**Kick-off memo: twin-boom tilt-fan research aircraft**

Our flight research group needs a small unmanned aircraft to study the change from hover to wing-borne flight. It is a radio-controlled, twin-boom, fixed-wing aircraft with two fans that tilt. We will build three a year in our own workshop and fly them ourselves.

**Flight**
- Each fan gives 44 N of static thrust. Together they give at least 1.15 times the take-off weight.
- The goal for dry mass is 5.4 kg.
- It hovers for at least 3 minutes, with control in pitch, roll and yaw at zero airspeed.
- The thrust line tilts from 10 degrees above level to 95 degrees within 10 seconds. It stays put if power fails.
- The wing carries the whole aircraft at 20 m/s.

**Loads**
- 3 g in flight, and 3 g in a level landing.
- A touchdown with the main wheels' whole share of the weight on one wheel.

**Safety**
- If the radio signal or the onboard supply is lost, both fans lose their drive within 2 seconds.

**Size and handling**
- Span is at most 2.3 m and length at most 2.1 m, to suit our preparation stand.
- Wing and tail come off with hand tools for the van.
- We fly in dry weather, from tarmac.

**What it must accept**
- Our receiver: 32 x 54 x 16 mm, serial output.
- Our three-axis rate gyro: 36 x 36 x 16 mm, mounted near the centre of gravity.
- A 6 V onboard supply, which both of these need.

Processes and suppliers are open. Please show which figures are calculated and which need a test stand before the first free flight.

# The design

Axes: x to the right wing, y forward, z up from the ground.

**1. Thrust sets the fan and the power source**

Take-off mass adds up to 6.9 kg, or 67.7 N. Two fans at 44 N give 88 N, a ratio of 1.30.

- *Duct or open fan.* With a 120 mm bore and a 50 mm hub, the disc area A is 0.00935 m². For a duct, T³ = 4 x 1.225 x A x (0.55 x 2,500 W)², so T = 44 N. An open fan of that size has a factor of 2 instead of 4 and gives 35 N. A 100 mm duct gives 38 N. Both fail.
- *Battery or fuel.* Hover takes about 2 kW a fan. Three minutes of 4 kW at 85 per cent efficiency is 235 Wh, or about 1.6 kg of cells. In place of 0.4 kg of fuel that makes 8.1 kg and a ratio of 1.11. I choose two 13.5 cm³ glow engines, each driving its rotor directly at 24,500 rpm.

**2. One tube tilts both fans**

Separate actuators could disagree, and each degree of difference yaws the aircraft. One 6061 tube, 20 x 1.5 mm, ties the nacelles together in two 6804 bearings. A thrust of 44 N acting 112 mm outside a bearing bends it with 5 N m. That is about 19 MPa at the harness slots inside the pod.

The fan axes lie 83 mm from the tube, so thrust alone asks for 88 x 0.083 = 7.3 N m. With the nacelles' weight I estimate 5.6 N m in hover and 7.9 near cruise.

- A plain gearmotor would have to hold this with current, and would let go when power fails.
- A single-start worm on a 40-tooth bronze wheel holds by friction, if that stays above 0.07 at its 4.1 degree lead angle. At 28 per cent efficiency the motor's lasting 0.75 N m gives 0.75 x 40 x 0.28 = 8.4 N m. I rate the drive at 8 N m, and 12.5 at peak.
- Vanes hard over may raise the demand to 12.1 N m, so the peak margin is thin, as it is near cruise. The stronger drive in the check below must widen both.
- At 12.5 N m the wheel's cross pin bears on each tube wall with 12.5 / 0.0185 = 676 N, or 150 MPa on 3 x 1.5 mm.

One milled plate carries both worm bearings and pilots the tube's right housing, so machining fixes the 33.75 mm centre distance.

**3. Steering without airspeed**

Tail surfaces do nothing in hover. A horizontal vane under each duct swings ±25 degrees, and a vertical pair on it swings ±20. Differential throttle gives roll. Each throttle and mixture shaft has its own servo on the fan ring.

**4. A duct that stays round**

The rotor has 0.6 mm of tip gap in a duct of 0.5 mm sheet. A milled engine mount and a nylon stator support the duct from inside, and the fan ring and inlet lip from outside. Three of the mount's four feet also take the screws of the nacelle clamp and the vane arms, so engine loads don't rest on bare sheet.

**5. Balance on the thrust line**

In hover the centre of gravity must lie near y 73. The tail is long, so the 470 g battery sits at y 700, as far forward as the nose allows. It is larger than a flight needs. I estimate that the centre of gravity still lies 7 mm behind the thrust line, or 9 with full tanks. About 5 degrees of vane trims that out.

**6. A thin wing that carries two booms**

The area is 0.38 m², so 20 m/s needs a lift coefficient of 67.7 / (245 x 0.38) = 0.73.

Open ribs under film would twist where the booms pull on them. I use 0.4 mm plywood skins on foam cores, with a second skin at 45 degrees from the pod past the booms.

A 3 mm brace of 7075 joins the spars across the top of the pod. At 3 g its weakest hole, about 180 mm outside the pod's wall, sees 32 N m on 101 mm³, or about 317 MPa with no help from spar or skins. Shear also bends the 2.5 mm strips beside that hole: 39.6 N x 13.5 mm on 3.13 mm³ adds 171, so 488 MPa. The alloy yields near 500.

The booms are 22 x 0.4 mm 7075 tubes, each held in two split clamps 121 mm apart.

**7. Landing gear as a spring**

The axle and struts are 6 mm tubes of 42CrMo4, tempered to 38 HRC. Welding would spoil the temper, so the joints are bound with wire and soft-soldered at 230 °C. I estimate 570 MPa in a 3 g landing.

With the main wheels' 53 N on one wheel, 293 mm out, the roll moment is about 15 N m. A 7075 bearer spreads it to screws 76 mm apart, 200 N a side, in the doubled floor.

**8. Leads, fuel and shut-off**

The tilt covers less than a third of a turn, so slack loops replace slip rings. Two thin harnesses a side run inside the tube, through 14 x 7 mm slots with silicone grommets. Fuel passes a normally closed valve for each engine. Lost supply shuts both valves, and so does the controller when the signal is lost.

With matching plugs, a left lead would go into the right side's socket and reverse the roll control. So the nacelles' plugs at the board and the wing's plugs on the deck each have a spare way that is filled, and the socket has no pin there. It is the first way on the left, the last on the right and the second for the elevator. Turned end for end, a left plug would match the right socket, so the housings are also keyed to go in one way round only. With both, a crossed lead won't go in. The nacelles' plugs get their housings after the cores have passed the tube. The valves' leads may cross without harm, since one switch drives both.

**Making three a year**

No part justifies a mould.
- Frames, bulkheads, floors, ribs and flat skins: laser-cut plywood, with tabs that locate the pod box. The side frames are also pocketed with a router.
- Pod shells, lips, rings, stators and boom clamps: PA12 printed in powder, with hollow sections left open so that powder runs out.
- Tube, housings, mounts and nacelle clamps: 6061, turned or milled.
- Ducts, vanes and covers: 5052 sheet, laser-cut, then rolled or bent.
- Spars and edges: sawn spruce and cedar. The edges and control surfaces are routed hollow.
- Gear: bent tube.
- Bought: engines, rotors, silencers, servos, gearmotor, worm wheel, bearings, tanks, valves, wheels, radio and foam cores.

**Assembly and service**

1. Fit the drive plate, motor, housing, tube and worm to the right frame.
2. Glue on bulkheads, floor and deck, then the left frame with its stops and angle sensor.
3. Fit gear, tanks, tray, pod shells and electronics.
4. Clamp and pin the nacelle clamps on the tube, and screw on the bench-built fan units.
5. Bolt on the wing with four nylon M6 bolts.
6. Slide the booms and tail into their clamps, lock them and plug in the elevator lead.
7. Fit nose cap and hatch, check the balance, and hover on a tether.

The hatch opens the radio bay. Each surface servo comes out on its own cover.

**Check against the brief**

- 44 N a fan: calculated, to be tested. The efficiency of 0.55 is assumed and leaves nothing to spare, so this too needs the wider duct below. In hover the wing passes about 40 mm above the rear half of each inlet, and that loss isn't counted.
- 1.15 times take-off weight: 1.30 in a clear jet, about 1.16 after the estimated drag of the vanes. That leaves about 0.7 N for the wing's loss at both inlets, so I expect a miss. The duct must grow to 130 mm, which by the formula in section 1 gives 47 N a fan and 1.16 x 47 / 44 = 1.24, or about 6 N to spare for that loss and the added mass; it costs a new rotor and a stronger tilt drive. To be tested with the wing on, and the wider vanes' clearance to the rear strut is to be checked.
- Dry mass 5.4 kg: missed, at 6.9 - 0.4 = 6.5 kg. Plywood, nylon and aluminium cost the difference, and the engines are sized for the real mass. A carbon pod and tail would save part of it but need moulds: will you pay for those, or accept 6.5 kg and what the wider ducts and their tilt drive add?
- Hover 3 minutes: about 3.8 estimated on 250 ml a side. To be tested.
- Hover control: to be tested on a tether.
- Tilt range: met, 5 to 100 degrees for 10 to 95.
- Tilt time: 85 degrees at 11 degrees a second is 7.7 s. To be tested under thrust.
- Tilt holds without power: the worm should lock. To be tested with the engines shaking it; if it creeps, the motor needs a brake.
- Wing-borne at 20 m/s: to be tested.
- 3 g in flight: the brace holds by calculation, but with only 2 per cent in hand, so its holes must be shortened. The whole wing is to be tested.
- 3 g and one-wheel landings: to be tested.
- Drive lost within 2 s: not shown. Each engine first burns the fuel beyond its valve, 1.1 ml a second in hover, so at most 2.2 ml may lie there, and less at part throttle. Work out that volume, and move the valves nearer the carburettors if it is larger. Then to be tested.
- Span and length: met, 2,069 and 1,875 mm of 2,300 and 2,100.
- Wing and tail removable: met, by four wing bolts, two lock screws and four pinch screws.
- Dry tarmac: to be tested. The wheels are 86 and 74 mm, and the nose wheel doesn't steer.
- Receiver, gyro and 6 V: met. The tray takes both sizes, the gyro at y 76 is about 10 mm ahead of the centre of gravity in hover, and five NiMH cells give 6 V.

Two more points stay open. The vanes clear the rear strut by only 5 mm: its spring on landing must be worked out, and the vanes cut back if they would touch. The five plugs within each nacelle still match one another, so their block must be coded too, and until then they must be checked before flight.

I haven't yet drawn the wider duct, with its rotor and tilt drive, the brace's shorter holes or the coded plug blocks into the model that follows. That holds up its release, and so does your answer on mass, which isn't in yet.

design.py (build123d, millimetres) builds the pieces and their assembly, and ends with product, the parts list, where each made piece names the folder of its shop programs. Part 1 of 5:

FILE: design.py
"""Twin tilt-fan VTOL research model with twin booms. x: right wing, y: forward, z: up."""
from bisect import bisect
from collections import namedtuple
from functools import cache
from itertools import accumulate
from math import acos, asin, atan2, ceil, copysign, cos, degrees, hypot, pi, radians, sin, sqrt, tan

from build123d import *


SIDES = (-1, 1)  # left, right
PLY, THICK_PLY, VENEER = 3, 6, 0.4
PLAY = 0.1  # glue lines, tabs in their slots, end float
TIGHT = 0.02  # a bearing's seat, N7
PITCH = {2: 0.4, 2.5: 0.45, 3: 0.5, 4: 0.7, 6: 1}
CLEAR = {2: 2.2, 2.5: 2.7, 3: 3.2, 4: 4.3, 6: 6.4}
PILOT = {2.2: 1.7, 2.9: 2.3}  # for tapping screws
INSERT_D, INSERT_L = 4, 5

# Pod: a plywood centre box, with shells before and behind it
BOX_HALF, BOX_FRONT, BOX_REAR = 50, 125, -76
BOX_INSIDE = BOX_HALF - PLY
BELLY_Z, TAIL_FLOOR_Z, DECK_Z, CROWN_Z = 205, 190, 460, 480
BULKHEAD_TABS = ((225, 255), (290, 320), (410, 440))
DECK_TABS = ((-50, -20), (70, 100))
FLOOR_TABS = ((-66, -50), (-36, 114))
FRAME_POCKETS = (((-66, 20), (396, 448)), ((28, 115), (396, 448)), ((56, 115), (340, 388)), ((56, 115), (283, 332)), ((-66, -44), (215, 320)))  # y, z
FRAME_POCKET_DEPTH, FRAME_POCKET_R = 2, 6
SHELL = 0.9
POD_ROWS = (  # y, half width, bottom, top, fullness above and below, widest line
    (BOX_FRONT, BOX_HALF, BELLY_Z, CROWN_Z, (10, 12), 350), (200, 51, BELLY_Z, 482, (5, 8), 350), (270, 52, BELLY_Z, 474, (3.4, 5.5), 350),
    (350, 52, BELLY_Z, 465, (3, 4.5), 348), (450, 52, BELLY_Z, 457, (2.8, 4), 342), (540, 51, 206, 440, (2.7, 4), 332),
    (610, 48, 210, 414, (2.6, 3.6), 320), (660, 44, 218, 391, (2.5, 3.2), 308), (700, 38, 228, 369, (2.4, 2.9), 300),
    (730, 31, 239, 349, (2.3, 2.6), 295), (750, 24, 250, 332, (2.2, 2.4), 292), (763, 17, 261, 318, (2.1, 2.2), 290),
    (770, 10, 272, 305, (2, 2), 289), (773, 3, 283, 294, (2, 2), 289))
WAIST_Y, CAP_Y = 290, 610  # the joints of the shells
HATCH_Z, HATCH_SLOPE = 378, 2.5  # the hatch's seam at the waist
GRIP_Y, GRIP_TOP, GRIP_W = (422, 466), 468, 6
HATCH_SCREWS = ((320, 386, 52), (540, 395, 47))  # y, z, half width over the pad
CAP_SCREWS = ((597, 275, 49), (597, 345, 49))
PAD_D, PAD_T, TONGUE_T = 8, 4, 5.5
FAIRING_WALL, FAIRING_EDGE = 0.8, 7
FAIRING_TAIL = (-318, -138)  # y of the sloping rear edge, at the bottom and at the top
FAIRING_SCREWS = ((36, -112), (17, -212))
TRAY_Z = 272
TRAY_STEPS = ((48, 22), (BOX_FRONT, 38), (WAIST_Y - PLY, 34), (CAP_Y - PLY, 27), (727, 21), (736, 0))  # y from, half width
TANK_X, TANK_Y, TANK_H, TANK_R = (15, 61), (-32, 98), 60, 14
TANK_Z = BELLY_Z + 2 * PLY  # on the floor's doubler
TANK_STRAPS, TANK_PIPES, TANK_PIPE_X = (-14, 72), (6, -6), 55
VALVE_D, VALVE_L, VALVE_NIPPLE, VALVE_Z, VALVE_FOOT, VALVE_SCREW = 10, 24, 6, 306, 2, 9  # fuel cut-off
VALVE_Y = {s: sum(TANK_Y) / 2 + s * TANK_PIPES[0] for s in SIDES}
DOUBLER_X, DOUBLER_Y, DOUBLER_BAR = 22, (-60, 118), (-2, 28)
STRAP_W, STRAP_T = 20, 0.8

# Radio bay
BOARD_SIZE, BOARD_CORNER, BOARD_T, BOARD_Y, BOARD_LIFT = (64, 108), 3, 1.6, 385, 10
BOARD_HOLES = [(x * 28, y * 50) for x in SIDES for y in SIDES]
SOCKETS = {"battery": (-14, 46), "switch": (0, 46), "charger": (14, 46), "receiver": (22, 29),
           "potentiometer": (-24, -16), "cruise limit": (-15, -16), "hover limit": (-7, -16), "gyro": (5, -16), "motor": (21, -16),
           "wing": (-18, -29), "left valve": (-2, -29), "right valve": (26, -29),
           "left nacelle": (-7, -46), "left vanes": (-18, -46), "right nacelle": (7, -46), "right vanes": (18, -46)}
PAD_FOAM = 4
CELL_D, CELL_L = 26, 51  # size C (R14), with its sleeve and tags
BATTERY_SIZE, BATTERY_Y = (CELL_L, 3 * CELL_D, CELL_D * (1 + sin(radians(60)))), 700  # as far forward as the nose allows
BATTERY_STRAPS = (BATTERY_Y - 11, BATTERY_Y + 11)
RECEIVER_SIZE, RECEIVER_Y = (32, 54, 16), 530
GYRO_SIZE, GYRO_Y = (36, 36, 16), 76
PANEL_X, SWITCH_Y, JACK_Y, SWITCH_Z, PANEL_T = 53, 470, 495, 335, 2.5

# Tilt axis
PIVOT_Y, PIVOT_Z = -10, 335
HOVER, TILT_MIN, TILT_MAX, OVERTRAVEL = 93, 5, 100, 2
FAN_X, FAN_OFFSET = 167, 83
TUBE_D, TUBE_WALL, TUBE_HALF, TUBE_LEAD_IN = 20, 1.5, 174, 0.5
TUBE_SLOTS_UP, TUBE_SLOTS_DOWN, TUBE_SLOT = (-27, 5), (-145, 145), (14, 7)  # ways for the harnesses
SLOT_LINING = 0.6
TILT_BEARING = (20, 23.8, 32, 7)  # 6804: bore, inner ring, outside, width
HOUSING_R, HOUSING_CLOCK, HOUSING_FLANGE, HOUSING_H, HOUSING_BOSS, HOUSING_SPIGOT, HOUSING_THROUGH = 24, 107.5, 3, 8, 37, 35, 29
HUB_D, HUB_BORE, HUB_STEP_D, HUB_H = 28, TUBE_D + 0.04, 23, 7  # collar and stop lever
LEVER_ANGLE, LEVER_R, LEVER_W, FINGER = 148, 47, 8, (10, 6)
POST_R, POST_D, POST_H = 30, 7, 15
LIMIT_R, LIMIT_SIZE, LIMIT_BUTTON, LIMIT_PRESSED, LIMIT_HOLES = 42, (20, 10, 6.4), 2.4, 0.6, (-0.75, 8.75)
LIMIT_TAGS, LIMIT_WAY, LIMIT_SETTING = LIMIT_BUTTON + LIMIT_SIZE[1] + 3.5, 25, 2
PIN_D, POT_EAR = 3, 4

# Worm drive
MODULE, TEETH, WORM_D, BACKLASH, WHEEL_CROWN = 1.25, 40, 17.5, 0.08, 0.06
WHEEL_D, WHEEL_FACE, WHEEL_HUB, WHEEL_DISH, WHEEL_PIN = 54, 8, 8, (43, 6), 8.5  # the pin stands so far from the middle of the teeth
WORM_X, WORM_Z = 30, PIVOT_Z + (MODULE * TEETH + WORM_D) / 2
WORM_THREAD, WORM_CHAMFER, WORM_HALF, WORM_HUB_D, WORM_BORE, WORM_PIN_D = 20, 3, 16.5, 12, 6.02, 2
WORM_BEARING, WORM_FLANGE = (6, 9, 19, 6), (22, 1.5)  # F626
WORM_SHAFT_D = WORM_BEARING[0] - 0.02  # slides through both bearings and the worm
CHEEK_T, CHEEK_HALF, BLOCK_HALF, BLOCK_SCREW, MOTOR_BLOCK_T = 6, 12, 15, 10, 6
PLATE_T, PLATE_PILOT, PLATE_BORE = 4, 3, HOUSING_SPIGOT + 0.02
BLOCK_FOOT = BOX_INSIDE - PLATE_T - WORM_X
COUPLING_D, COUPLING, COUPLING_GRIP, SHAFT_FLAT = 16, (25.5, 43.5), 7, 0.5  # from the middle of the worm
MOTOR_FACE, MOTOR_D, MOTOR_L, MOTOR_BOSS, MOTOR_SHAFT, MOTOR_SCREW = 50.5, 28, 70, 14, (6, 14), 11

# Nacelle: z along the duct from the level of the pivot; the fan's own x points to the cylinder head
DUCT_BORE, DUCT_WALL, DUCT_Z = 120, 0.5, (-128, 62)
DUCT_R = DUCT_BORE / 2 + DUCT_WALL
HEAD_TURN, HEAD_Z, HEAD_D, HEAD_HOLE, HEAD_X, HEAD_SCREW_R = 45, -40, 44, 51, (55, 69), 16.5
RING_D, RING_Z, RING_SCREW_R = 145, (36, 45), 66.7
RING_DOWELS, RING_DOWEL_Z, DOWEL_HOLE = (20, 200), 40, 2.05
LIP = ((RING_D / 2, RING_Z[1]), (84, 51), (90, 66), (86, 82), (76, 91), (66, 84), (DUCT_BORE / 2, DUCT_Z[1]))
LIP_WALL = 0.8
STRUTS, STATIONS = (45, 135, 225, 315), (24, -52)  # stator blades and the mount's feet, and the heights of the screws into them
STATOR_TOP, STATOR_LOW, STATOR_T, STATOR_INNER, FAN_HUB_R, STEADY_Z = 40, 4, 2, 42, 25, 37
MOUNT_Z, MOUNT_WEB, MOUNT_BEAM, MOUNT_FOOT, MOUNT_THREAD = (-57, -41, -26), 2, 7, (52, 6.5), 8
ROTOR_Z, TIP_GAP, BLADES = (42, 60), 0.6, 5
CRANK_D, CRANK_PITCH, SPINNER_R, SPINNER_H, SPINNER_THREAD, TOMMY_Z = 6.35, 0.907, 9.5, 23, 11, 18.5  # 1/4-28
TOMMY_D, TOMMY_SPOT_D, TOMMY_SPOT_X = 3, 5, 4  # the tommy bar's hole starts on two spot faces
PLUG_PITCH = 0.794  # 1/4-32
NOSE_D, CASE_D, BACKPLATE_Z, CYLINDER_BORE, CYLINDER_D, COOLING_FIN_D = 22, 34, -62, 27, 33, 41
LUG_T, LUG_HALF, LUG_HOLES = 4, 26, [(y * 21.5, HEAD_Z + z * 9) for y in SIDES for z in SIDES]
CARB_X, CARB_Z, CARB_HALF, CARB_STUB = 24, 18, 15, 26
CHOKE_D, BARREL_D, NEEDLE_PITCH, NEEDLE_THREAD = 11, 16, 0.5, (12, 19)  # the barrel shuts the choke just before the end of its throw
EXHAUST_X, EXHAUST_D, EXHAUST_BORE, OUTLET_BORE, SEAL_Z, SILENCER_SCREW = 33, 18.3, 13, 11, -70, 7
ROD_D, ROD_BORE, ROD_HOLE, ROD_Y = 8, 5.4, 11, (20, 65.5)  # torque rods
ROD_PINS, ROD_PIN_D, ROD_SLOT, ROD_FLOAT = (23, 63), 2, 2.04, 0.5
CARB_SERVO_Y = 74
GROMMET_HOLE, GROMMET_BORE, PRESSURE_Z, NIPPLE_X = 15, 11, -95, 24
PICKUP_AT, PICKUP_D = (-10, -16), 5
CLAMP_T, CLAMP_FOOT, CLAMP_BACK, CLAMP_EAR, PINCH_Y, SLIT = 8, 66, 103, 7, 97.5, 1.2
CLAMP_NOTCH, CLAMP_THREAD = (-90.5, -76), 7  # the cross pin is driven out through the notch
COVER_T, COVER_X, COVER_Z, COVER_FLANGES, COVER_SCREWS = 0.5, (-28, 84), (-40, 44), (31, 23), (-13, -22)
PLUG_BLOCK, PLUG_BLOCK_AT = (30, 12, 18), (56, -28)
LEAD_CLIPS, LEAD_SOCKET, WING_PLUGS_Y = (-4, -140), (8, 14, 4), -52

# Vanes: x along the spindle, y downstream, z forward
ARM_T, ARM_W, VANE_Z, VANE_SERVO_Z = 2.5, 12, -183, -44
SPINDLE_D, BUSH_D, BUSH_BORE, BUSH_FLANGE = 3, 6, 3.06, (9, 0.9)
VANE_T, VANE_CHORD, VANE_OFFSET, VANE_HALF = 0.6, (-28, 49), 5, DUCT_R - 1  # it clears the rear strut by 5 at any tilt
FENCE = ((VANE_CHORD[0], 4), (-10, 10), (15, 10), (VANE_CHORD[1], 2))
CARRIER_T, CARRIER_LUG, CARRIER_SCREW, CARRIER_BORE = 9, 5, 14, 3.05
RUDDER_X, RUDDER_Y = 27.5, -14  # the vertical vanes
HALF_VANE_T, HALF_VANE_SPAN, HALF_VANE_CHORD, CURL_R, CURL = 0.5, 32, (48, 34), 1.53, 270
HALF_VANE_ROOTS = (12, -VANE_OFFSET - VANE_T - 0.3)
HORN_T, HORN_R, HORN_HOLES, EYE_D, HORN_HUB = 2, 16, (16, 10), 2.1, (9, 5 - PLAY)
TIE_LINK_L, TIE_ROD_L, SPINDLE_FLAT, FLAT_L = 11, 16, 0.3, 3
SPACER_D, SPACER_L = 4.5, 12
PUSHROD_D, LINK_L, BALL_LIFT, STUD_L, STUD_HOLE, ROD_BARE = 8, 16, 4, 20, 2.05, 3
VANE_THROW, RUDDER_THROW, AILERON_THROW, ELEVATOR_THROW, THROTTLE_THROW, MIXTURE_THROW = 25, 20, 20, 25, 90, 45

# Servo, 23 x 12 x 29: z along the output, from the underside of the lugs
SERVO_X, SERVO_W, SERVO_HOLES, SERVO_LUG, SERVO_HORN_Z, SPLINE_D = (-6, 17), 12, (-8.3, 19.3), 2, 10, 5
SERVO_MID = sum(SERVO_X) / 2

# Wing and stabilizer: flat-bottomed sections; the wing is veneer on foam cores, the stabilizer veneer on ribs
Foil = namedtuple("Foil", "nose nose_joint crest_front crest_back thick front_r back_r")
WING_FOIL, STAB_FOIL = Foil(71, 62, 23, 13, 19, 110, 310), Foil(84, 76, 40, 34, 15, 110, 730)
ROOT_NOSE = 82
WING_Z, WING_PITCH, DIHEDRAL, PANEL_L = 467, 1.5, 2, 979
REAR_SPAR, HINGE_Y, HINGE_Z, TRAILING_Y, SURFACE_T, EDGE_T = (-67, -63), -68, 4, -108, 8, 1.4
SPAR, SPAR_L = (13, 18), 525
BRACE_T, BRACE_REACH, ROOT_STUB = 3, 259, 15
NOSE_RIBS, TAIL_RIBS, BAY_RIB = (262, 315), (262, 375), 319
HINGE_BLOCK = (12, 7, 7.5)
BOOM_GAP, AILERON_HINGES, HINGE_D = (262, 322), (385, 660, 940), 2.5
WING_HATCH, STAB_HATCH = (346, -22), (232, 0)
HATCH_SIZE, HATCH_T, HATCH_WINDOW, HATCH_SCREW, HATCH_SERVO_X = (42, 66), 1.2, (35, 46), 28, 2
HORN_PLANE = HATCH_SERVO_X + SERVO_HORN_Z
HORN_TANG = (-86, -74)
HOLLOW_Y, HOLLOW_ROOF, HOLLOW_R = (-100, -74.5), 1, 4  # the trailing edge stock is routed out from below, and closed with veneer
HOLLOW_BAY, HOLLOW_RIB, HOLLOW_END, HOLLOW_LAND = 70, 4, 6, 12  # longest bay; solid between two, at each end, and round a hinge or horn
Grooves = namedtuple("Grooves", "d z runs")  # in a leading edge's glue face; each run: from, to, depth
WING_GROOVES = Grooves(6, 5, ((20, 250, 8.5), (330, 640, 7), (655, 965, 5.5)))
STAB_GROOVES = Grooves(4, 4, ((-255, 255, 5),))
WING_BOLTS, BOLT_SEAT = [(x * 28, y) for y in (-45, 70) for x in SIDES], 476
CENTRE_WALL, CENTRE_TOP = 1.2, ((BOX_FRONT, CROWN_Z), (70, 487), (5, 490), (BOX_REAR, CROWN_Z))

# Booms and tail
BOOM_D, BOOM_WALL, BOOM_AT, BOOM_DROP, BOOM_Y = 22, 0.4, 290, 14.5, (-1100, 84)
BOOM_X = BOX_HALF + BOOM_AT * cos(radians(DIHEDRAL)) + BOOM_DROP * sin(radians(DIHEDRAL))
BOOM_Z = BOOM_AT * sin(radians(DIHEDRAL)) - BOOM_DROP * cos(radians(DIHEDRAL))
BOOM_RING_W, BOOM_RINGS, BOOM_SCREWS_Y, BOOM_SCREW_X, BOOM_PINCH, BOOM_EAR = 14, (73, -48), (53, -48), 18, 17.5, 4.6
BOOM_FOOT, LOCK_ANGLE, LOCK_SEAT, PLUG_SPIGOT, PLUG_WAY = 4.6, 45, 14.5, 16, 9  # the lock screw and the plug
WING_LEAD, BOOM_SOCKET_AT, FIN_LEAD_Y, LEAD_SLOT = (275, -10), (258, 22), -965, 16  # ways for the elevator lead
FIN_T, FIN_CANT, FIN_ROOT_NOSE = 3, 13, -822
FIN_TABS, FIN_TAB_L, FIN_RAIL, FIN_POST_W, FIN_BOSS_D = (-885, -1062), 28, 4.5, 3.5, 12
STAB_Y, STAB_Z, STAB_HALF = -990, 255, 266
STAB_TRIM, STAB_PIVOT = 2.5, -50  # nose down to the wing, about that line of its chord
FIN_H = (STAB_Z - BOOM_Z) / cos(radians(FIN_CANT))
STAB_RIBS, ELEVATOR_HINGES, TIP_SCREWS = (-165, -75, 15, 105, 195), (-232, 0, 232), ((55, 6.5), (-42, 5))

# Undercarriage: each tube is tempered to 38 HRC, then bound with wire and soft-soldered at 230 C, which leaves the temper; a 3 g landing gives 570 MPa
LEG_D, LEG_WALL, STRUT_WALL, LEG_BEND = 6, 1, 0.6, 13
AXLE_Y, AXLE_KNEE, AXLE_CROWN, TRACK = -57, 240, 78, 586
MAIN_WHEEL, NOSE_WHEEL = (86, 28, 28), (74, 26, 33)  # diameter, tyre width, hub width
COLLAR_D, COLLAR_BORE, COLLAR_W = 12, LEG_D + 0.2, 6
FRONT_APEX_Y, REAR_APEX_Y, FRONT_FOOT, APEX_HALF, LAP = 10, -239, 92, 19, 30
BINDING_WIRE, BINDING = 0.4, (8, 29)  # along the lap
SADDLE_SIZE, SADDLE_SCREW, FRONT_SADDLE_W, FRONT_SADDLE_SCREW, NUT_PLATE_T = (26, 14, 9), 9, 21, 6.5, 3
BEARER_HALF, BEARER_T, BEARER_SCREWS = 43, 4, [(x * 38, y * 8) for x in SIDES for y in SIDES]
SINK_D = 6.72  # ISO 10642 M3
NOSE_WHEEL_Y, FORK_HALF, FORK_Z, FORK_BACK, FORK_FLAT, FORK_EYE, FORK_BOLT_HOLE = 502, 18, 201, 272, 14, 6, 4.2
FORK_PLATE, FORK_PLATE_Y, FORK_SCREWS = (50, 36, 2), 313, [(x * 9, y * 12) for x in SIDES for y in SIDES]
FORK_WEB = (2, 27)
KEEL_X, KEEL_T, KEEL_FLANGE, KEEL_SCREWS, KEEL_BOLT = -8, 0.6, 15, (36, 63), (-44, 95)
KEEL_EYE, KEEL_BUSH = 11, (15, 1, 5, KEEL_T + 0.3)  # the axle springs 3 mm under the keel plate
KEEL = ((27, 187), (-11, 187), (-35, 145), (-58, 86), (-25, 86), (70, 150), (72, 187))
LUG_SHEET, LUG_W, LUG_HOLE = 4, 13, LEG_D + 0.2


# ---------------------------------------------------------------- places
def frame(origin, z=(0, 0, 1), x=None):
    return Location(Plane(origin, x_dir=x, z_dir=z))


def spot(place, x=0, y=0, z=0):
    return tuple((place * Pos(x, y, z)).position)


def way(place, x, y, z):
    return tuple(Vector(spot(place, x, y, z)) - place.position)


def polar(r, angle):
    return r * cos(radians(angle)), r * sin(radians(angle))


def round_pivot(r, angle):
    """y and z of a point beside the tilt axis; the angle rises from forward."""
    y, z = polar(r, angle)
    return PIVOT_Y + y, PIVOT_Z + z


def on_axis(x, side, angle=HOVER - 90):
    """On the tilt axis, with z toward that side and x at that angle."""
    return frame((x, PIVOT_Y, PIVOT_Z), (side, 0, 0), (0, *polar(1, angle)))


def upright(y):
    """A bulkhead's place: its x is the pod's, its y is up, and it reaches aft from y."""
    return Location(Plane.XZ.offset(-y))


def beside(x):
    """A rib's place: its x is forward, its y is up, and it reaches to the right from x."""
    return Location(Plane.YZ.offset(x))


FLIP = Rot(180, 0, 0)
TILTED = Pos(0, PIVOT_Y, PIVOT_Z) * Rot(HOVER - 90, 0, 0)
NACELLE = {s: TILTED * Pos(s * FAN_X, FAN_OFFSET, 0) for s in SIDES}
FAN = {s: NACELLE[s] * Rot(0, 0, 270 + s * HEAD_TURN) for s in SIDES}
VANE = {s: NACELLE[s] * Pos(0, 0, VANE_Z) * Rot(-90, 0, 0) for s in SIDES}
WORM = frame((WORM_X, PIVOT_Y, WORM_Z), (0, 1, 0), (1, 0, 0))
WING = Pos(0, 0, WING_Z) * Rot(-WING_PITCH, 0, 0)
PANEL = {s: WING * Pos(s * BOX_HALF, 0, 0) * Rot(0, -s * DIHEDRAL, 0) for s in SIDES}
BOOM = {s: WING * Pos(s * BOOM_X, 0, BOOM_Z) * Rot(0, -s * FIN_CANT, 0) for s in SIDES}
STAB = WING * Pos(0, STAB_Y + STAB_PIVOT, STAB_Z) * Rot(-STAB_TRIM, 0, 0) * Pos(0, -STAB_PIVOT, 0)
LEVER_ENDS = {1: LEVER_ANGLE + TILT_MAX - HOVER, -1: LEVER_ANGLE + TILT_MIN - HOVER}
POST_ANGLES = [HOUSING_CLOCK - a - s * (OVERTRAVEL + degrees(asin((LEVER_W + POST_D) / 2 / POST_R))) for s, a in LEVER_ENDS.items()]
HOUSING_HOLES = [round_pivot(HOUSING_R, HOUSING_CLOCK + 120 * k) for k in range(3)]
BLOCK_HOLES = [(PIVOT_Y + MOTOR_FACE - MOTOR_BLOCK_T / 2, WORM_Z + z * BLOCK_SCREW) for z in SIDES]
FRONT_SADDLE_HOLES = [(x * FRONT_SADDLE_SCREW, y * SADDLE_SCREW) for x in SIDES for y in SIDES]
LIMITS = [on_axis(-BOX_HALF - LIMIT_SIZE[2] / 2, s, a) * Pos(LIMIT_R, LEVER_W / 2 - LIMIT_PRESSED, 0) for s, a in LEVER_ENDS.items()]
LIMIT_SCREWS = [spot(at, x, LIMIT_BUTTON + 7.5)[1:] for at in LIMITS for x in LIMIT_HOLES]
LIMIT_LEADS = [spot(at, 4, LIMIT_WAY)[1:] for at in LIMITS]


# ---------------------------------------------------------------- features
def pin(d, start, end, mode=Mode.ADD):
    reach = Vector(end) - Vector(start)
    add(Solid.make_cylinder(d / 2, reach.length, Plane(start, z_dir=reach)), mode=mode)


def bore(d, start, end):
    pin(d, start, end, Mode.SUBTRACT)


def drilled(d, start, along, depth):
    """A blind hole, depth deep to the drill's point."""
    cone, plane = d / 2 / tan(radians(59)), Plane(start, z_dir=along)
    add(Solid.make_cylinder(d / 2, depth - cone, plane), mode=Mode.SUBTRACT)
    add(Solid.make_cone(d / 2, 0, cone, plane.offset(depth - cone)), mode=Mode.SUBTRACT)


def tap_drill(d, depth):
    """Size and depth of the hole for a blind thread."""
    return round(d - PITCH[d], 2), depth + 3 * PITCH[d] + 0.3 * d


def threaded(d, start, along, depth):
    size, deep = tap_drill(d, depth)
    drilled(size, start, along, deep)
    bore(d, start, Vector(start) + Vector(along).normalized() * depth)


def slab(x, y, z, mode=Mode.ADD):
    (x0, x1), (y0, y1), (z0, z1) = sorted(x), sorted(y), sorted(z)
    add(Solid.make_box(x1 - x0, y1 - y0, z1 - z0, Plane((x0, y0, z0))), mode=mode)


def patch(x, y, radius=0, mode=Mode.ADD):
    """A rectangle in a sketch, by its limits."""
    width, height = abs(x[1] - x[0]), abs(y[1] - y[0])
    with Locations((sum(x) / 2, sum(y) / 2)):
        if radius:
            RectangleRounded(width, height, radius, mode=mode)
        else:
            Rectangle(width, height, mode=mode)


def window(x, y, radius=0):
    patch(x, y, radius, Mode.SUBTRACT)


def holes(d, places):
    with Locations(*places):
        Circle(d / 2, mode=Mode.SUBTRACT)


def loose(limits):
    return limits[0] - PLAY, limits[1] + PLAY


def about(middle, size):
    return middle - size / 2, middle + size / 2


def outline(corners, radius=0, plane=Plane.XY):
    """A polygon as a sketch, with its corners rounded."""
    turn = sum(a[0] * b[1] - a[1] * b[0] for a, b in zip(corners, [*corners[1:], corners[0]]))
    with BuildSketch(plane) as shape:
        Polygon(*(corners if turn > 0 else corners[::-1]), align=None)
        if radius:
            fillet(shape.vertices(), radius)
    return shape.sketch


def turned(corners, mode=Mode.ADD):
    """Revolves (radius, z) corners about z."""
    revolve(outline(corners, plane=Plane.XZ), Axis.Z, mode=mode)


def sleeve(outside, inside, z0, z1, edge=0.3):
    """The section of a ring with broken outer edges."""
    return [(inside / 2, z0), (outside / 2 - edge, z0), (outside / 2, z0 + edge), (outside / 2, z1 - edge), (outside / 2 - edge, z1), (inside / 2, z1)]


def hexagon(across_flats, z0, z1, mode=Mode.ADD):
    extrude(outline([polar(across_flats / sqrt(3), 60 * k) for k in range(6)], plane=Plane.XY.offset(z0)), z1 - z0, mode=mode)


def bent(corners, d, radius, wall=0):
    """Rod or tube along a line of corners."""
    with BuildPart() as rod:
        with BuildLine() as line:
            FilletPolyline(*corners, radius=radius)
        with BuildSketch(Plane(corners[0], z_dir=Vector(corners[1]) - Vector(corners[0]))):
            Circle(d / 2)
            if wall:
                Circle(d / 2 - wall, mode=Mode.SUBTRACT)
        sweep(path=line.wire())
    return rod.part


def other_hand(part):
    with BuildPart() as mirrored:
        add(part)
        mirror(about=Plane.YZ, mode=Mode.REPLACE)
    return mirrored.part


# ---------------------------------------------------------------- standard parts
def shank(d, length):
    return [(0, -length), (0.38 * d, -length), (d / 2, 0.12 * d - length), (d / 2, 0)]


@cache
def cap_screw(d, length):
    head, key = {2: (3.8, 1.5), 2.5: (4.5, 2), 3: (5.5, 2.5), 4: (7, 3)}[d]
    with BuildPart() as screw:
        turned([*shank(d, length), (head / 2, 0), (head / 2, 0.9 * d), (0.45 * head, d), (0, d)])
        hexagon(key, 0.45 * d, d, Mode.SUBTRACT)
    return screw.part


@cache
def button_screw(d, length):
    head, high, key = {2.5: (4.7, 1.4, 1.5), 3: (5.7, 1.65, 2)}[d]
    with BuildPart() as screw:
        turned([*shank(d, length), (head / 2, 0), (head / 2, 0.15 * high), (0.38 * head, 0.7 * high), (0.22 * head, high), (0, high)])
        hexagon(key, 0.4 * high, high, Mode.SUBTRACT)
    return screw.part


@cache
def pan_screw(d, length):
    """Tapping screws, and the nylon wing bolt."""
    head, high, point = {2.2: (4.2, 1.8, 1.8), 2.9: (5.5, 2.4, 2.3), 6: (12, 4.6, 0)}[d]
    stem = [(0, -length), (0.1 * d, -length), (d / 2, point - length), (d / 2, 0)] if point else shank(d, length)
    with BuildPart() as screw:
        turned([*stem, (head / 2, 0), (head / 2, 0.55 * high), (0.33 * head, high), (0, high)])
        with Locations(Pos(0, 0, high), Pos(0, 0, high) * Rot(0, 0, 90)):
            Box(0.55 * head, 0.12 * head, high, mode=Mode.SUBTRACT)
    return screw.part


@cache
def set_screw(d, length):
    with BuildPart() as screw:
        turned([*shank(d, length), (0, 0)])
        hexagon(d / 2, -1.2, 0, Mode.SUBTRACT)
    return screw.part


@cache
def sunk_screw(length):
    with BuildPart() as screw:
        turned([*shank(3, length)[:-1], (1.5, 1.5 - SINK_D / 2), (SINK_D / 2, 0), (0, 0)])
        hexagon(2, -1.1, 0, Mode.SUBTRACT)
    return screw.part


@cache
def threaded_rod(length):
    with BuildPart() as rod:
        turned([*shank(2, length), (0, 0)])
    return rod.part


@cache
def nut(d, locking=False):
    flats, high, over = {2: (4, 1.6, 0), 3: (5.5, 2.4, 4), 4: (7, 3.2, 5), 8: (13, 4, 0)}[d]
    with BuildPart() as part:
        hexagon(flats, 0, high)
        if locking:
            turned([(0, high), (0.47 * flats, high), (0.4 * flats, over), (0, over)])
        bore(d, (0, 0, 0), (0, 0, 6))
    return part.part


@cache
def ring(outside, inside, z0, z1, edge=0.2):
    """Inserts, pins, studs and the rings of bearings."""
    with BuildPart() as part:
        turned(sleeve(outside, inside, z0, z1, edge))
    return part.part


def inner_ring(bearing):
    return ring(bearing[1], bearing[0], 0, bearing[3], 0.05)


def outer_ring(bearing):
    return ring(bearing[2], bearing[1] + 0.2, 0, bearing[3], 0.3)


@cache
def tube_cap(d, wall):
    r = d / 2 - wall + 0.04
    with BuildPart() as cap:
        turned([(0, 0.6), (r - 0.8, 0.6), (r - 0.8, -4.5), (r - 0.3, -4.5), (r, -3.5), (r, 0), (d / 2, 0), (d / 2, 0.8), (d / 2 - 1, 1.5), (0, 1.5)])
    return cap.part


def t_nut(d, barrel, length, flange, thick):
    with BuildPart() as part:
        turned([(d / 2, -thick), (flange / 2, -thick), (flange / 2, 0), (barrel / 2, 0), (barrel / 2, length), (d / 2, length)])
    return part.part


def o_ring(inside, cord):
    with BuildPart() as part:
        Torus((inside + cord) / 2, cord / 2)
    return part.part


# ---------------------------------------------------------------- pod shells
def pod_section(y, half, z0, z1, above, below, mid):
    """Two half superellipses that meet on the widest line."""
    edges, count = [], 20
    for high, power in ((z1 - mid, above), (z0 - mid, below)):
        fine = [Vector(half * copysign(abs(cos(t)) ** (2 / power), cos(t)), y, mid + high * (sin(t) ** (2 / power) if 0 < k < 400 else 0))
                for k, t in ((k, k * pi / 400) for k in range(401))]
        run = [0, *accumulate((b - a).length for a, b in zip(fine, fine[1:]))]
        marks = [(bisect(run, s := run[-1] * (k / count + 0.08 * sin(2 * pi * k / count))) - 1, s) for k in range(1, count)]
        points = [fine[0], *(fine[i] + (fine[i + 1] - fine[i]) * ((s - run[i]) / (run[i + 1] - run[i])) for i, s in marks), fine[-1]]
        ends = [Vector(0, 0, copysign(1.5 * run[-1] / count, sense * high)) for sense in (1, -1)]
        edges.append(Edge.make_spline(points, ends, parameters=list(range(count + 1)), scale=False))
    return Wire(edges)


def even_rows(rows, count=36):
    """Rows at even steps, on curves through the given ones that never overshoot them."""
    steps = [hypot(b[0] - a[0], max(abs(v - u) for u, v in zip(a[1:4], b[1:4]))) for a, b in zip(rows, rows[1:])]
    rates = [[(v - u) / h for u, v in zip(a, b)] for a, b, h in zip(rows, rows[1:], steps)]
    slopes = [rates[0], *([2 * p * q / (p + q) if p * q > 0 else 0 for p, q in zip(a, b)] for a, b in zip(rates, rates[1:])), rates[-1]]
    for i in range(count):
        s, k = sum(steps) * i / (count - 1), 0
        while k < len(steps) - 1 and s > steps[k]:
            s, k = s - steps[k], k + 1
        t, h = s / steps[k], steps[k]
        yield [(1 + 2 * t) * (1 - t) ** 2 * a + t * (1 - t) ** 2 * h * p + t * t * (3 - 2 * t) * b + t * t * (t - 1) * h * q
               for a, b, p, q in zip(rows[k], rows[k + 1], slopes[k], slopes[k + 1])]


@cache
def pod_body(wall=0):
    """The outside of the nose; with a wall, the room in it, which is closed by that wall at the back."""
    rows = [(y, half, z0, z1, *full, mid) for y, half, z0, z1, full, mid in POD_ROWS]
    if wall:
        thick = lambda k, i: wall * hypot(1, (rows[k + 1][i] - rows[k][i]) / (rows[k + 1][0] - rows[k][0]))
        rows = [(r[0] + 1.5 * wall * (k == 0), r[1] - thick(k, 1), r[2] + thick(k, 2), r[3] - thick(k, 3), *r[4:]) for k, r in enumerate(rows[:-1])]
    return Solid.make_loft([pod_section(*row) for row in even_rows(rows)])


def pod_length(y0, y1, wall=0):
    return pod_body(wall) & Solid.make_box(200, y1 - y0, 400, Plane((-100, y0, 150)))


def pod_shell(y0, y1):
    add(pod_length(y0, y1))
    add(pod_body(SHELL), mode=Mode.SUBTRACT)


def hatch_seam(lift=0):
    return Plane((0, WAIST_Y, HATCH_Z + lift), (1, 0, 0), (0, *polar(1, 90 + HATCH_SLOPE)))


def screw_pads(screws):
    """Flat seats for the screws that go through a curved shell."""
    for y, z, half in screws:
        for s in SIDES:
            pin(PAD_D, (s * (half - PAD_T), y, z), (s * half, y, z))
            bore(CLEAR[3] + 0.3, (s * (half - PAD_T), y, z), (s * half, y, z))


def tongues(screws, root_y, root_z):
    """Tongues behind those seats; each stands on a block inside the shell, that far from its screw."""
    for y, z, half in screws:
        for s in SIDES:
            face = half - PAD_T
            slab((s * (face - TONGUE_T), s * face), (y - 5, y + root_y + 5), (z + root_z - 5, z + 5))
            foot = Solid.make_box(20, 10, 10, Plane((s * (face + 9) - 10, y + root_y - 5, z + root_z - 5)))
            add(foot & pod_body(SHELL / 2))
            bore(INSERT_D, (s * face, y, z), (s * (face - TONGUE_T - 1), y, z))


def make_waist():
    with BuildPart() as waist:
        pod_shell(BOX_FRONT, WAIST_Y)
        with BuildSketch(Plane.XZ.offset(-BOX_FRONT)):  # leaves the flange that is glued to the front bulkhead
            patch((-41, 41), (BELLY_Z + 16, DECK_Z - 8), 18)
        extrude(amount=-3, mode=Mode.SUBTRACT)
    return waist.part


def make_forward_pod():
    with BuildPart() as pod:
        pod_shell(WAIST_Y, CAP_Y)
        split(bisect_by=hatch_seam(), keep=Keep.BOTTOM)
        tongues(HATCH_SCREWS, 0, -14)
        screw_pads(CAP_SCREWS)
        # seat of the nose fork
        slab(about(0, FORK_PLATE[0] + 2), about(FORK_PLATE_Y, FORK_PLATE[1] + 2), (FORK_Z, FORK_Z + 10))
        web = FORK_PLATE_Y + FORK_PLATE[1] / 2 - FORK_WEB[0] / 2  # spreads a landing's load into the sides
        add(pod_length(web, web + FORK_WEB[0], SHELL / 2) & Solid.make_box(200, 100, FORK_WEB[1], Plane((-100, web - 50, BELLY_Z))))
        for s in SIDES:
            bore(LEG_D, (s * FORK_HALF, WAIST_Y, FORK_Z), (s * FORK_HALF, FORK_PLATE_Y + 30, FORK_Z))
        for x, y in FORK_SCREWS:
            bore(INSERT_D, (x, FORK_PLATE_Y + y, FORK_Z), (x, FORK_PLATE_Y + y, FORK_Z + 8))
        # panel for the switch and the charging socket
        with BuildSketch(Plane.YZ.offset(PANEL_X - PANEL_T)):
            patch((SWITCH_Y - 15, JACK_Y + 11), about(SWITCH_Z, 22), 4)
        extrude(amount=PANEL_T)
        with BuildSketch(Plane.YZ.offset(PANEL_X)):
            patch(about(SWITCH_Y, 19.2), about(SWITCH_Z, 12.9))
            with Locations((JACK_Y, SWITCH_Z)):
                Circle(4.1)
        extrude(amount=-6, mode=Mode.SUBTRACT)
    return pod.part


def make_hatch():
    with BuildPart() as hatch:
        add(pod_length(WAIST_Y + 0.3, CAP_Y - 0.3))
        with BuildSketch(Plane.YZ):  # the grip on its crown
            patch(GRIP_Y, (GRIP_TOP - 24, GRIP_TOP), 10)
        extrude(amount=GRIP_W / 2, both=True)
        add(pod_body(SHELL), mode=Mode.SUBTRACT)
        split(bisect_by=hatch_seam(0.2), keep=Keep.TOP)
        screw_pads(HATCH_SCREWS)
    return hatch.part


def make_nose_cap():
    with BuildPart() as cap:
        pod_shell(CAP_Y, 800)
        tongues(CAP_SCREWS, CAP_Y + 6 - CAP_SCREWS[0][0], 0)
        shelf = Solid.make_box(100, 12, 1.5, Plane((-50, TRAY_STEPS[-1][0] - 14, TRAY_Z - 1.5 - 2 * PLAY)))  # under the tray's end
        add(shelf & pod_body(SHELL / 2))
    return cap.part


def fairing_plan(z, inset=0, front=BOX_REAR):
    """The wedge at height z: slightly full sides that run into the round rear edge."""
    tail = FAIRING_TAIL[0] + (FAIRING_TAIL[1] - FAIRING_TAIL[0]) * (z - TAIL_FLOOR_Z) / (CROWN_Z - TAIL_FLOOR_Z)
    slant = atan2(BOX_HALF - FAIRING_EDGE, BOX_REAR - tail - FAIRING_EDGE)
    root = Vector(BOX_HALF - inset / cos(slant), front)
    end = Vector(0, tail + FAIRING_EDGE) + Vector(*polar(FAIRING_EDGE - 1.2 * inset, -1.3 * degrees(slant)))
    middle = (root + end) / 2 + Vector(cos(slant), -sin(slant)) * (root - end).length * slant * 0.075
    left = lambda p: Vector(-p.X, p.Y)
    with BuildSketch(Plane.XY.offset(z)) as plan:
        with BuildLine():
            ThreePointArc(left(root), left(middle), left(end))
            ThreePointArc(left(end), (0, tail + 1.2 * inset), end)
            ThreePointArc(end, middle, root)
            Line(root, left(root))
        make_face()
    return plan.sketch


@cache
def fairing_body(inset=0):
    low, high = TAIL_FLOOR_Z - (inset > 0), CROWN_Z - inset
    with BuildPart() as body:
        loft([fairing_plan(low + (high - low) * k / 4, inset, BOX_REAR + 0.2 * (inset > 0)) for k in range(5)])
    return body.part


def make_rear_fairing():
    floor = TAIL_FLOOR_Z + PLY
    with BuildPart() as fairing:
        add(fairing_body())
        add(fairing_body(FAIRING_WALL), mode=Mode.SUBTRACT)
        for x, y in FAIRING_SCREWS:  # bosses on the tail floor
            for s in SIDES:
                add(Solid.make_box(24, 8, 8, Plane((s * (x + 8) - 12, y - 4, floor))) & fairing_body(FAIRING_WALL / 2))
                bore(PILOT[2.2], (s * x, y, floor), (s * x, y, floor + 8))
    return fairing.part


# ---------------------------------------------------------------- plywood frame but for the sides
def side_frame(side):
    """Drawn in y and z. Between the housing's seat and the glued edges it is pocketed from the inside."""
    with BuildPart() as plate:
        with BuildSketch():
            add(outline([(BOX_REAR, TAIL_FLOOR_Z), (-38, BELLY_Z), (BOX_FRONT, BELLY_Z), (BOX_FRONT, DECK_Z), (BOX_REAR, DECK_Z)]))
            window((TANK_Y[0] - 2, TANK_Y[1] + 2), (BELLY_Z - 20, TANK_Z + TANK_H + 2), 8)
            for tab in BULKHEAD_TABS:
                window((BOX_REAR, BOX_REAR + PLY), loose(tab))
                window((BOX_FRONT - PLY, BOX_FRONT), loose(tab))
            for tab in DECK_TABS:
                window(loose(tab), (DECK_Z - THICK_PLY, DECK_Z))
            for tab in FLOOR_TABS:
                window(loose(tab), (BELLY_Z - PLAY, BELLY_Z + PLY + PLAY))
            holes(HOUSING_SPIGOT + 0.2, [(PIVOT_Y, PIVOT_Z)])
            holes(CLEAR[3], HOUSING_HOLES)
            holes(CLEAR[2], [(VALVE_Y[side] + s * VALVE_SCREW, VALVE_Z) for s in SIDES])
            holes(7, [(VALVE_Y[side], VALVE_Z)])  # for the valve's lead and plug
            if side > 0:
                holes(6.2, BLOCK_HOLES)  # the heads bear on the drive plate
            else:
                for k, angle in enumerate(LEVER_ENDS.values()):  # the limit switches are set in slots
                    with Locations(*LIMIT_SCREWS[2 * k:2 * k + 2]):
                        SlotOverall(CLEAR[2] + LIMIT_SETTING, CLEAR[2], rotation=angle + 90, mode=Mode.SUBTRACT)
                holes(6, LIMIT_LEADS)
        extrude(amount=PLY)
        with BuildSketch(Plane.XY.offset(PLY * (side < 0))):
            for y, z in FRAME_POCKETS:
                patch(y, z, FRAME_POCKET_R)
        extrude(amount=side * FRAME_POCKET_DEPTH, mode=Mode.SUBTRACT)
    return plate.part


def make_left_frame():
    return side_frame(-1)


def make_right_frame():
    return side_frame(1)


def box_wall(bottom):
    patch((-BOX_INSIDE, BOX_INSIDE), (bottom, DECK_Z))
    for tab in BULKHEAD_TABS:
        patch((-BOX_HALF, BOX_HALF), tab)


def make_front_bulkhead():
    with BuildPart() as plate:
        with BuildSketch():
            box_wall(BELLY_Z)
            window((-36, 36), (BELLY_Z + 14, TRAY_Z - 10), 10)
            window((-38, 38), (TRAY_Z + 12, DECK_Z - 14), 12)
            window(loose(about(0, 2 * TRAY_STEPS[0][1])), (TRAY_Z, TRAY_Z + 14))
        extrude(amount=PLY)
    return plate.part


def make_rear_bulkhead():
    with BuildPart() as plate:
        with BuildSketch():
            box_wall(TAIL_FLOOR_Z)
            for s in SIDES:
                window((s * 9, s * 38), (BELLY_Z + 12, 335), 8)
            window((-38, 38), (348, DECK_Z - 12), 12)
            window(loose((-20, 20)), (TAIL_FLOOR_Z, TAIL_FLOOR_Z + PLY))
            window(loose(about(0, PLY)), loose(BULKHEAD_TABS[1]))
        extrude(amount=PLY)
    return plate.part


def shell_former(y0, y1):
    """The room in the shells between y0 and y1, less a glue line, as a sketch in x and z."""
    cuts = [Plane.XZ.offset(-y).to_local_coords(pod_body(SHELL + PLAY) & Face(Wire.make_rect(400, 1200, Plane.XZ.offset(-y)))) for y in (y0, y1)]
    return min((cut.faces()[0] for cut in cuts), key=lambda face: face.area)


def make_waist_bulkhead():
    with BuildPart() as plate:
        with BuildSketch():
            add(shell_former(WAIST_Y - PLY, WAIST_Y + PLY))
            add(outline([(-30, 220), (30, 220), (42, TRAY_Z - 9), (-42, TRAY_Z - 9)], 8), mode=Mode.SUBTRACT)
            add(outline([(-42, TRAY_Z + 8), (42, TRAY_Z + 8), (42, 410), (24, 456), (-24, 456), (-42, 410)], 8), mode=Mode.SUBTRACT)
            window(loose(about(0, 2 * TRAY_STEPS[2][1])), (TRAY_Z, TRAY_Z + 14))
        extrude(amount=THICK_PLY)
    return plate.part


def make_nose_bulkhead():
    with BuildPart() as plate:
        with BuildSketch():
            add(shell_former(CAP_Y - PLY, CAP_Y))
            add(outline([(-20, 224), (20, 224), (34, TRAY_Z - 9), (-34, TRAY_Z - 9)], 8), mode=Mode.SUBTRACT)
            add(outline([(-33, TRAY_Z + 6), (33, TRAY_Z + 6), (33, 365), (14, 398), (-14, 398), (-33, 365)], 6), mode=Mode.SUBTRACT)
            window(loose(about(0, 2 * TRAY_STEPS[3][1])), (TRAY_Z, TRAY_Z + 14))
            for _, z, half in CAP_SCREWS:
                for s in SIDES:
                    window((s * (half - PAD_T - TONGUE_T - 0.5), s * 60), about(z, 11))
        extrude(amount=PLY)
    return plate.part

def make_floor():
    with BuildPart() as plate:
        with BuildSketch():
            patch((-BOX_INSIDE, BOX_INSIDE), (BOX_REAR + PLY, BOX_FRONT - PLY))
            for tab in FLOOR_TABS:
                patch((-BOX_HALF, BOX_HALF), tab)
            for s in SIDES:
                for y in TANK_STRAPS:
                    window(about(s * (TANK_X[0] - 0.5), 3), about(y, STRAP_W + 2))
            holes(CLEAR[3], [*((0, y) for y in KEEL_SCREWS), *((x, FRONT_APEX_Y + y) for x, y in (*BEARER_SCREWS, *FRONT_SADDLE_HOLES))])
        extrude(amount=PLY)
    return plate.part


def make_floor_doubler():
    """Its two rails carry a wheel's rolling moment from the gear bearer past the tank windows."""
    screws = [(x, FRONT_APEX_Y + y) for x, y in BEARER_SCREWS]
    with BuildPart() as plate:
        with BuildSketch():
            patch((-BOX_INSIDE, BOX_INSIDE), DOUBLER_Y)
            for span in ((DOUBLER_Y[0] - 10, DOUBLER_BAR[0]), (DOUBLER_BAR[1], DOUBLER_Y[1] + 10)):
                window((-DOUBLER_X, DOUBLER_X), span, 4)
            holes(CLEAR[3], [(x, FRONT_APEX_Y + y) for x, y in FRONT_SADDLE_HOLES])
        extrude(amount=PLY)
        with Locations(*((x, y, PLY) for x, y in screws)):
            CounterSinkHole(CLEAR[3] / 2, SINK_D / 2, counter_sink_angle=90)
    return plate.part


def make_wing_deck():
    with BuildPart() as plate:
        with BuildSketch():
            patch((-BOX_INSIDE, BOX_INSIDE), (BOX_REAR + PLY, BOX_FRONT - PLY))
            for tab in DECK_TABS:
                patch((-BOX_HALF, BOX_HALF), tab)
            window((-39, 39), (-31, 56), 8)
            window((-39, 39), (85, BOX_FRONT - 10), 8)
            holes(7.5, WING_BOLTS)
        extrude(amount=THICK_PLY)
    return plate.part


def make_tray():
    with BuildPart() as plate:
        with BuildSketch():
            for (y0, half), (y1, _) in zip(TRAY_STEPS, TRAY_STEPS[1:]):
                patch((-half, half), (y0, y1))
            window((-27, 27), (140, 272), 10)
            window((-20, 20), (305, 480), 10)
            holes(CLEAR[3], [(x, BOARD_Y + y) for x, y in BOARD_HOLES])
            for s in SIDES:
                window(about(s * (RECEIVER_SIZE[0] / 2 + 0.5), 3), about(RECEIVER_Y, STRAP_W + 2))
                for y in BATTERY_STRAPS:
                    window((s * BATTERY_SIZE[0] / 2, s * 30), about(y, STRAP_W + 2))
        extrude(amount=PLY)
    return plate.part


def make_tail_floor():
    with BuildPart() as plate:
        with BuildSketch():
            add(fairing_plan(TAIL_FLOOR_Z + PLY, FAIRING_WALL + 0.3).moved(Pos(0, 0, -TAIL_FLOOR_Z - PLY)))
            patch((-20, 20), (BOX_REAR, BOX_REAR + PLY))
            window(loose(about(0, PLY)), loose((-170, -140)))
            holes(CLEAR[3], [(0, y) for y in about(REAR_APEX_Y, 2 * SADDLE_SCREW)])
            holes(CLEAR[2] + 0.3, [(s * x, y) for x, y in FAIRING_SCREWS for s in SIDES])
        extrude(amount=PLY)
    return plate.part


def make_tail_keel():
    """Carries the rear struts' load up to the rear bulkhead. Drawn in y and z."""
    floor = TAIL_FLOOR_Z + PLY
    with BuildPart() as plate:
        with BuildSketch():
            add(outline([(BOX_REAR, floor), (BOX_REAR, 332), (-92, 332), (-262, floor + 18), (-262, floor)]))
            add(outline([(-86, floor + 10), (-86, 322), (-250, floor + 10)], 6), mode=Mode.SUBTRACT)
            patch((BOX_REAR, BOX_REAR + PLY), BULKHEAD_TABS[1])
            patch((-170, -140), (TAIL_FLOOR_Z, floor))
            window(about(REAR_APEX_Y, 32), (floor - 5, floor + 9), 3)
        extrude(amount=PLY)
    return plate.part


# ---------------------------------------------------------------- tanks and radio
def make_tank():
    """The right-hand one as it lies; the feed pipe ends in a weighted pickup."""
    width, length = TANK_X[1] - TANK_X[0], TANK_Y[1] - TANK_Y[0]
    with BuildPart() as room:
        Box(width - 2, length - 2, TANK_H - 2)
        fillet(room.edges(), TANK_R - 1)
    with BuildPart() as tank:
        Box(width, length, TANK_H)
        fillet(tank.edges(), TANK_R)
        add(room.part, mode=Mode.SUBTRACT)
        x = TANK_PIPE_X - sum(TANK_X) / 2
        for y, low in zip(TANK_PIPES, (-18, 20)):
            pin(3, (x, y, low), (x, y, TANK_H / 2 + 10))
            pin(7, (x, y, 20), (x, y, TANK_H / 2 + 2))
            if low < 0:
                pin(6, (x, y, low - 3), (x, y, low + 7))
            bore(2, (x, y, low - 3), (x, y, TANK_H / 2 + 10))
    return tank.part


def make_fuel_valve():
    """Shut by its spring, and open only while it has current. The fuel runs along z; its foot faces -x."""
    axis = VALVE_D / 2 + PLAY
    with BuildPart() as valve:
        pin(VALVE_D, (axis, 0, -VALVE_L / 2), (axis, 0, VALVE_L / 2))
        pin(3, (axis, 0, -VALVE_L / 2 - VALVE_NIPPLE), (axis, 0, VALVE_L / 2 + VALVE_NIPPLE))
        with BuildSketch(Plane.YZ):
            SlotCenterToCenter(2 * VALVE_SCREW, 8)
            holes(CLEAR[2], [(s * VALVE_SCREW, 0) for s in SIDES])
        extrude(amount=VALVE_FOOT)
        bore(2, (axis, 0, -VALVE_L), (axis, 0, VALVE_L))
    return valve.part


def unit_strap(size):
    """A closed hook-and-loop band round a unit, its pad and the tray."""
    with BuildPart() as band:
        for grow, mode in ((STRAP_T, Mode.ADD), (0, Mode.SUBTRACT)):
            with BuildSketch(Plane.XZ) as loop:
                patch(about(0, size[0] + 2 * grow), (-PLY - PAD_FOAM - grow, size[2] + grow))
                fillet(loop.vertices().group_by(Axis.Y)[-1], 2 + grow)
            extrude(amount=STRAP_W / 2, both=True, mode=mode)
    return band.part


def make_tank_strap():
    half = (TANK_X[1] - TANK_X[0]) / 2
    with BuildPart() as band:
        for grow, mode in ((STRAP_T, Mode.ADD), (0, Mode.SUBTRACT)):
            w, low, high = half + grow, BELLY_Z - TANK_Z - TANK_H / 2 - grow, TANK_H / 2 + grow
            with BuildSketch(Plane.XZ) as loop:
                Polygon((-w, low), (w - 10, low), (w, low + 10), (w, high), (-w, high), align=None)
                fillet(loop.vertices().group_by(Axis.Y)[-1], TANK_R + grow)
            extrude(amount=STRAP_W / 2, both=True, mode=mode)
    return band.part


def foam_pad(size):
    with BuildPart() as pad:
        with BuildSketch():
            RectangleRounded(size[0], size[1], 3)
        extrude(amount=PAD_FOAM)
    return pad.part


def make_battery_pad():
    return foam_pad((CELL_L, 2 * CELL_D))


def make_receiver_pad():
    return foam_pad(RECEIVER_SIZE)


def make_gyro_pad():
    return foam_pad(GYRO_SIZE)


def make_battery():
    """Five C cells across the pod, two on three, in shrink sleeve."""
    (width, length, high), r = BATTERY_SIZE, CELL_D / 2
    with BuildPart() as pack:
        with BuildSketch(Plane.YZ):
            Polygon((-CELL_D, r), (CELL_D, r), (r, high - r), (-r, high - r), align=None)
            offset(amount=r)
        extrude(amount=width / 2, both=True)
        fillet([edge for face in pack.faces().filter_by(Axis.X) for edge in face.edges()], 2)
        pin(7, (0, r - length / 2, r), (0, -length / 2 - 4, r))
    return pack.part


def radio_case(size, sense):
    """A receiver's or gyro's case, with the socket of its lead at that end."""
    with BuildPart() as case:
        Box(*size, align=(Align.CENTER, Align.CENTER, Align.MIN))
        fillet(case.edges().filter_by(Axis.Y).group_by(Axis.Z)[-1], 2)
        slab((-5.5, 5.5), (sense * size[1] / 2, sense * (size[1] / 2 + 5)), about(size[2] / 2, 5))
    return case.part


def make_mixer_board():
    with BuildPart() as board:
        with BuildSketch():
            RectangleRounded(*BOARD_SIZE, BOARD_CORNER)
            holes(CLEAR[3], BOARD_HOLES)
        extrude(amount=BOARD_T)
    return board.part


def make_board_spacer():
    """Tapped through, so that the board comes off from above."""
    return ring(6, 3, 0, BOARD_LIFT)


def make_switch():
    with BuildPart() as switch:
        slab((-9.5, 9.5), (-6.35, 6.35), (-11, 0))
        slab((-10.5, 10.5), (-7.5, 7.5), (0, 2))
        extrude(outline([(-8.3, 2), (8.3, 2), (8.3, 5), (-8.3, 3)], plane=Plane.XZ), 5, both=True)
        for s in SIDES:
            slab(about(s * 3.5, 0.8), (-2.4, 2.4), (-17, -11))
    return switch.part


def make_charging_socket():
    with BuildPart() as socket:
        turned([(0, -13), (3.25, -13), (3.25, -8), (4, -8), (4, 0), (5, 0), (5, 2), (2.8, 2), (2.8, -7), (0, -7)])
    return socket.part


# ---------------------------------------------------------------- undercarriage
AXLE_Z = MAIN_WHEEL[0] / 2
AXLE_END = TRACK / 2 + MAIN_WHEEL[2] / 2 + COLLAR_W + 3
AXLE_LINE = [(x, AXLE_Y, z) for x, z in ((-AXLE_END, AXLE_Z), (-AXLE_KNEE, AXLE_Z), (0, AXLE_CROWN), (AXLE_KNEE, AXLE_Z), (AXLE_END, AXLE_Z))]
AXLE_SLOPE = atan2(AXLE_CROWN - AXLE_Z, AXLE_KNEE)


def on_axle(x):
    return Vector(x, AXLE_Y, AXLE_Z + (AXLE_KNEE - abs(x)) * tan(AXLE_SLOPE))


def strut_line(foot, slope, apex_y, apex_z):
    """A V whose feet lie along the axle, where they are bound and soldered, and whose apex is clamped under a floor."""
    along = Vector(cos(slope), 0, -sin(slope))
    apex = Vector(APEX_HALF, apex_y, apex_z - LEG_D / 2)
    rise = apex - on_axle(foot)
    heel = on_axle(foot) + (rise - along * rise.dot(along)).normalized() * (LEG_D + 0.02)
    right = [apex, heel, heel + along * LAP]
    return [(-p.X, p.Y, p.Z) for p in right[::-1]] + [tuple(p) for p in right]


FRONT_STRUT_LINE = strut_line(FRONT_FOOT, AXLE_SLOPE, FRONT_APEX_Y, BELLY_Z - BEARER_T)
REAR_STRUT_LINE = strut_line(AXLE_KNEE, 0, REAR_APEX_Y, TAIL_FLOOR_Z)
NOSE_HUB = Vector(0, NOSE_WHEEL_Y, NOSE_WHEEL[0] / 2)
FORK_RAKE = Vector(0, 1, -1).normalized()


def fork_line(short=0):
    tip, knee = NOSE_HUB + FORK_RAKE * (FORK_EYE - short), NOSE_WHEEL_Y - (FORK_Z - NOSE_HUB.Z)
    leg = [(tip.Y, tip.Z), (knee, FORK_Z), (FORK_BACK, FORK_Z)]
    return [(-FORK_HALF, *p) for p in leg] + [(FORK_HALF, *p) for p in leg[::-1]]


def make_axle():
    return bent(AXLE_LINE, LEG_D, LEG_BEND, LEG_WALL)


def make_front_strut():
    return bent(FRONT_STRUT_LINE, LEG_D, LEG_BEND, STRUT_WALL)
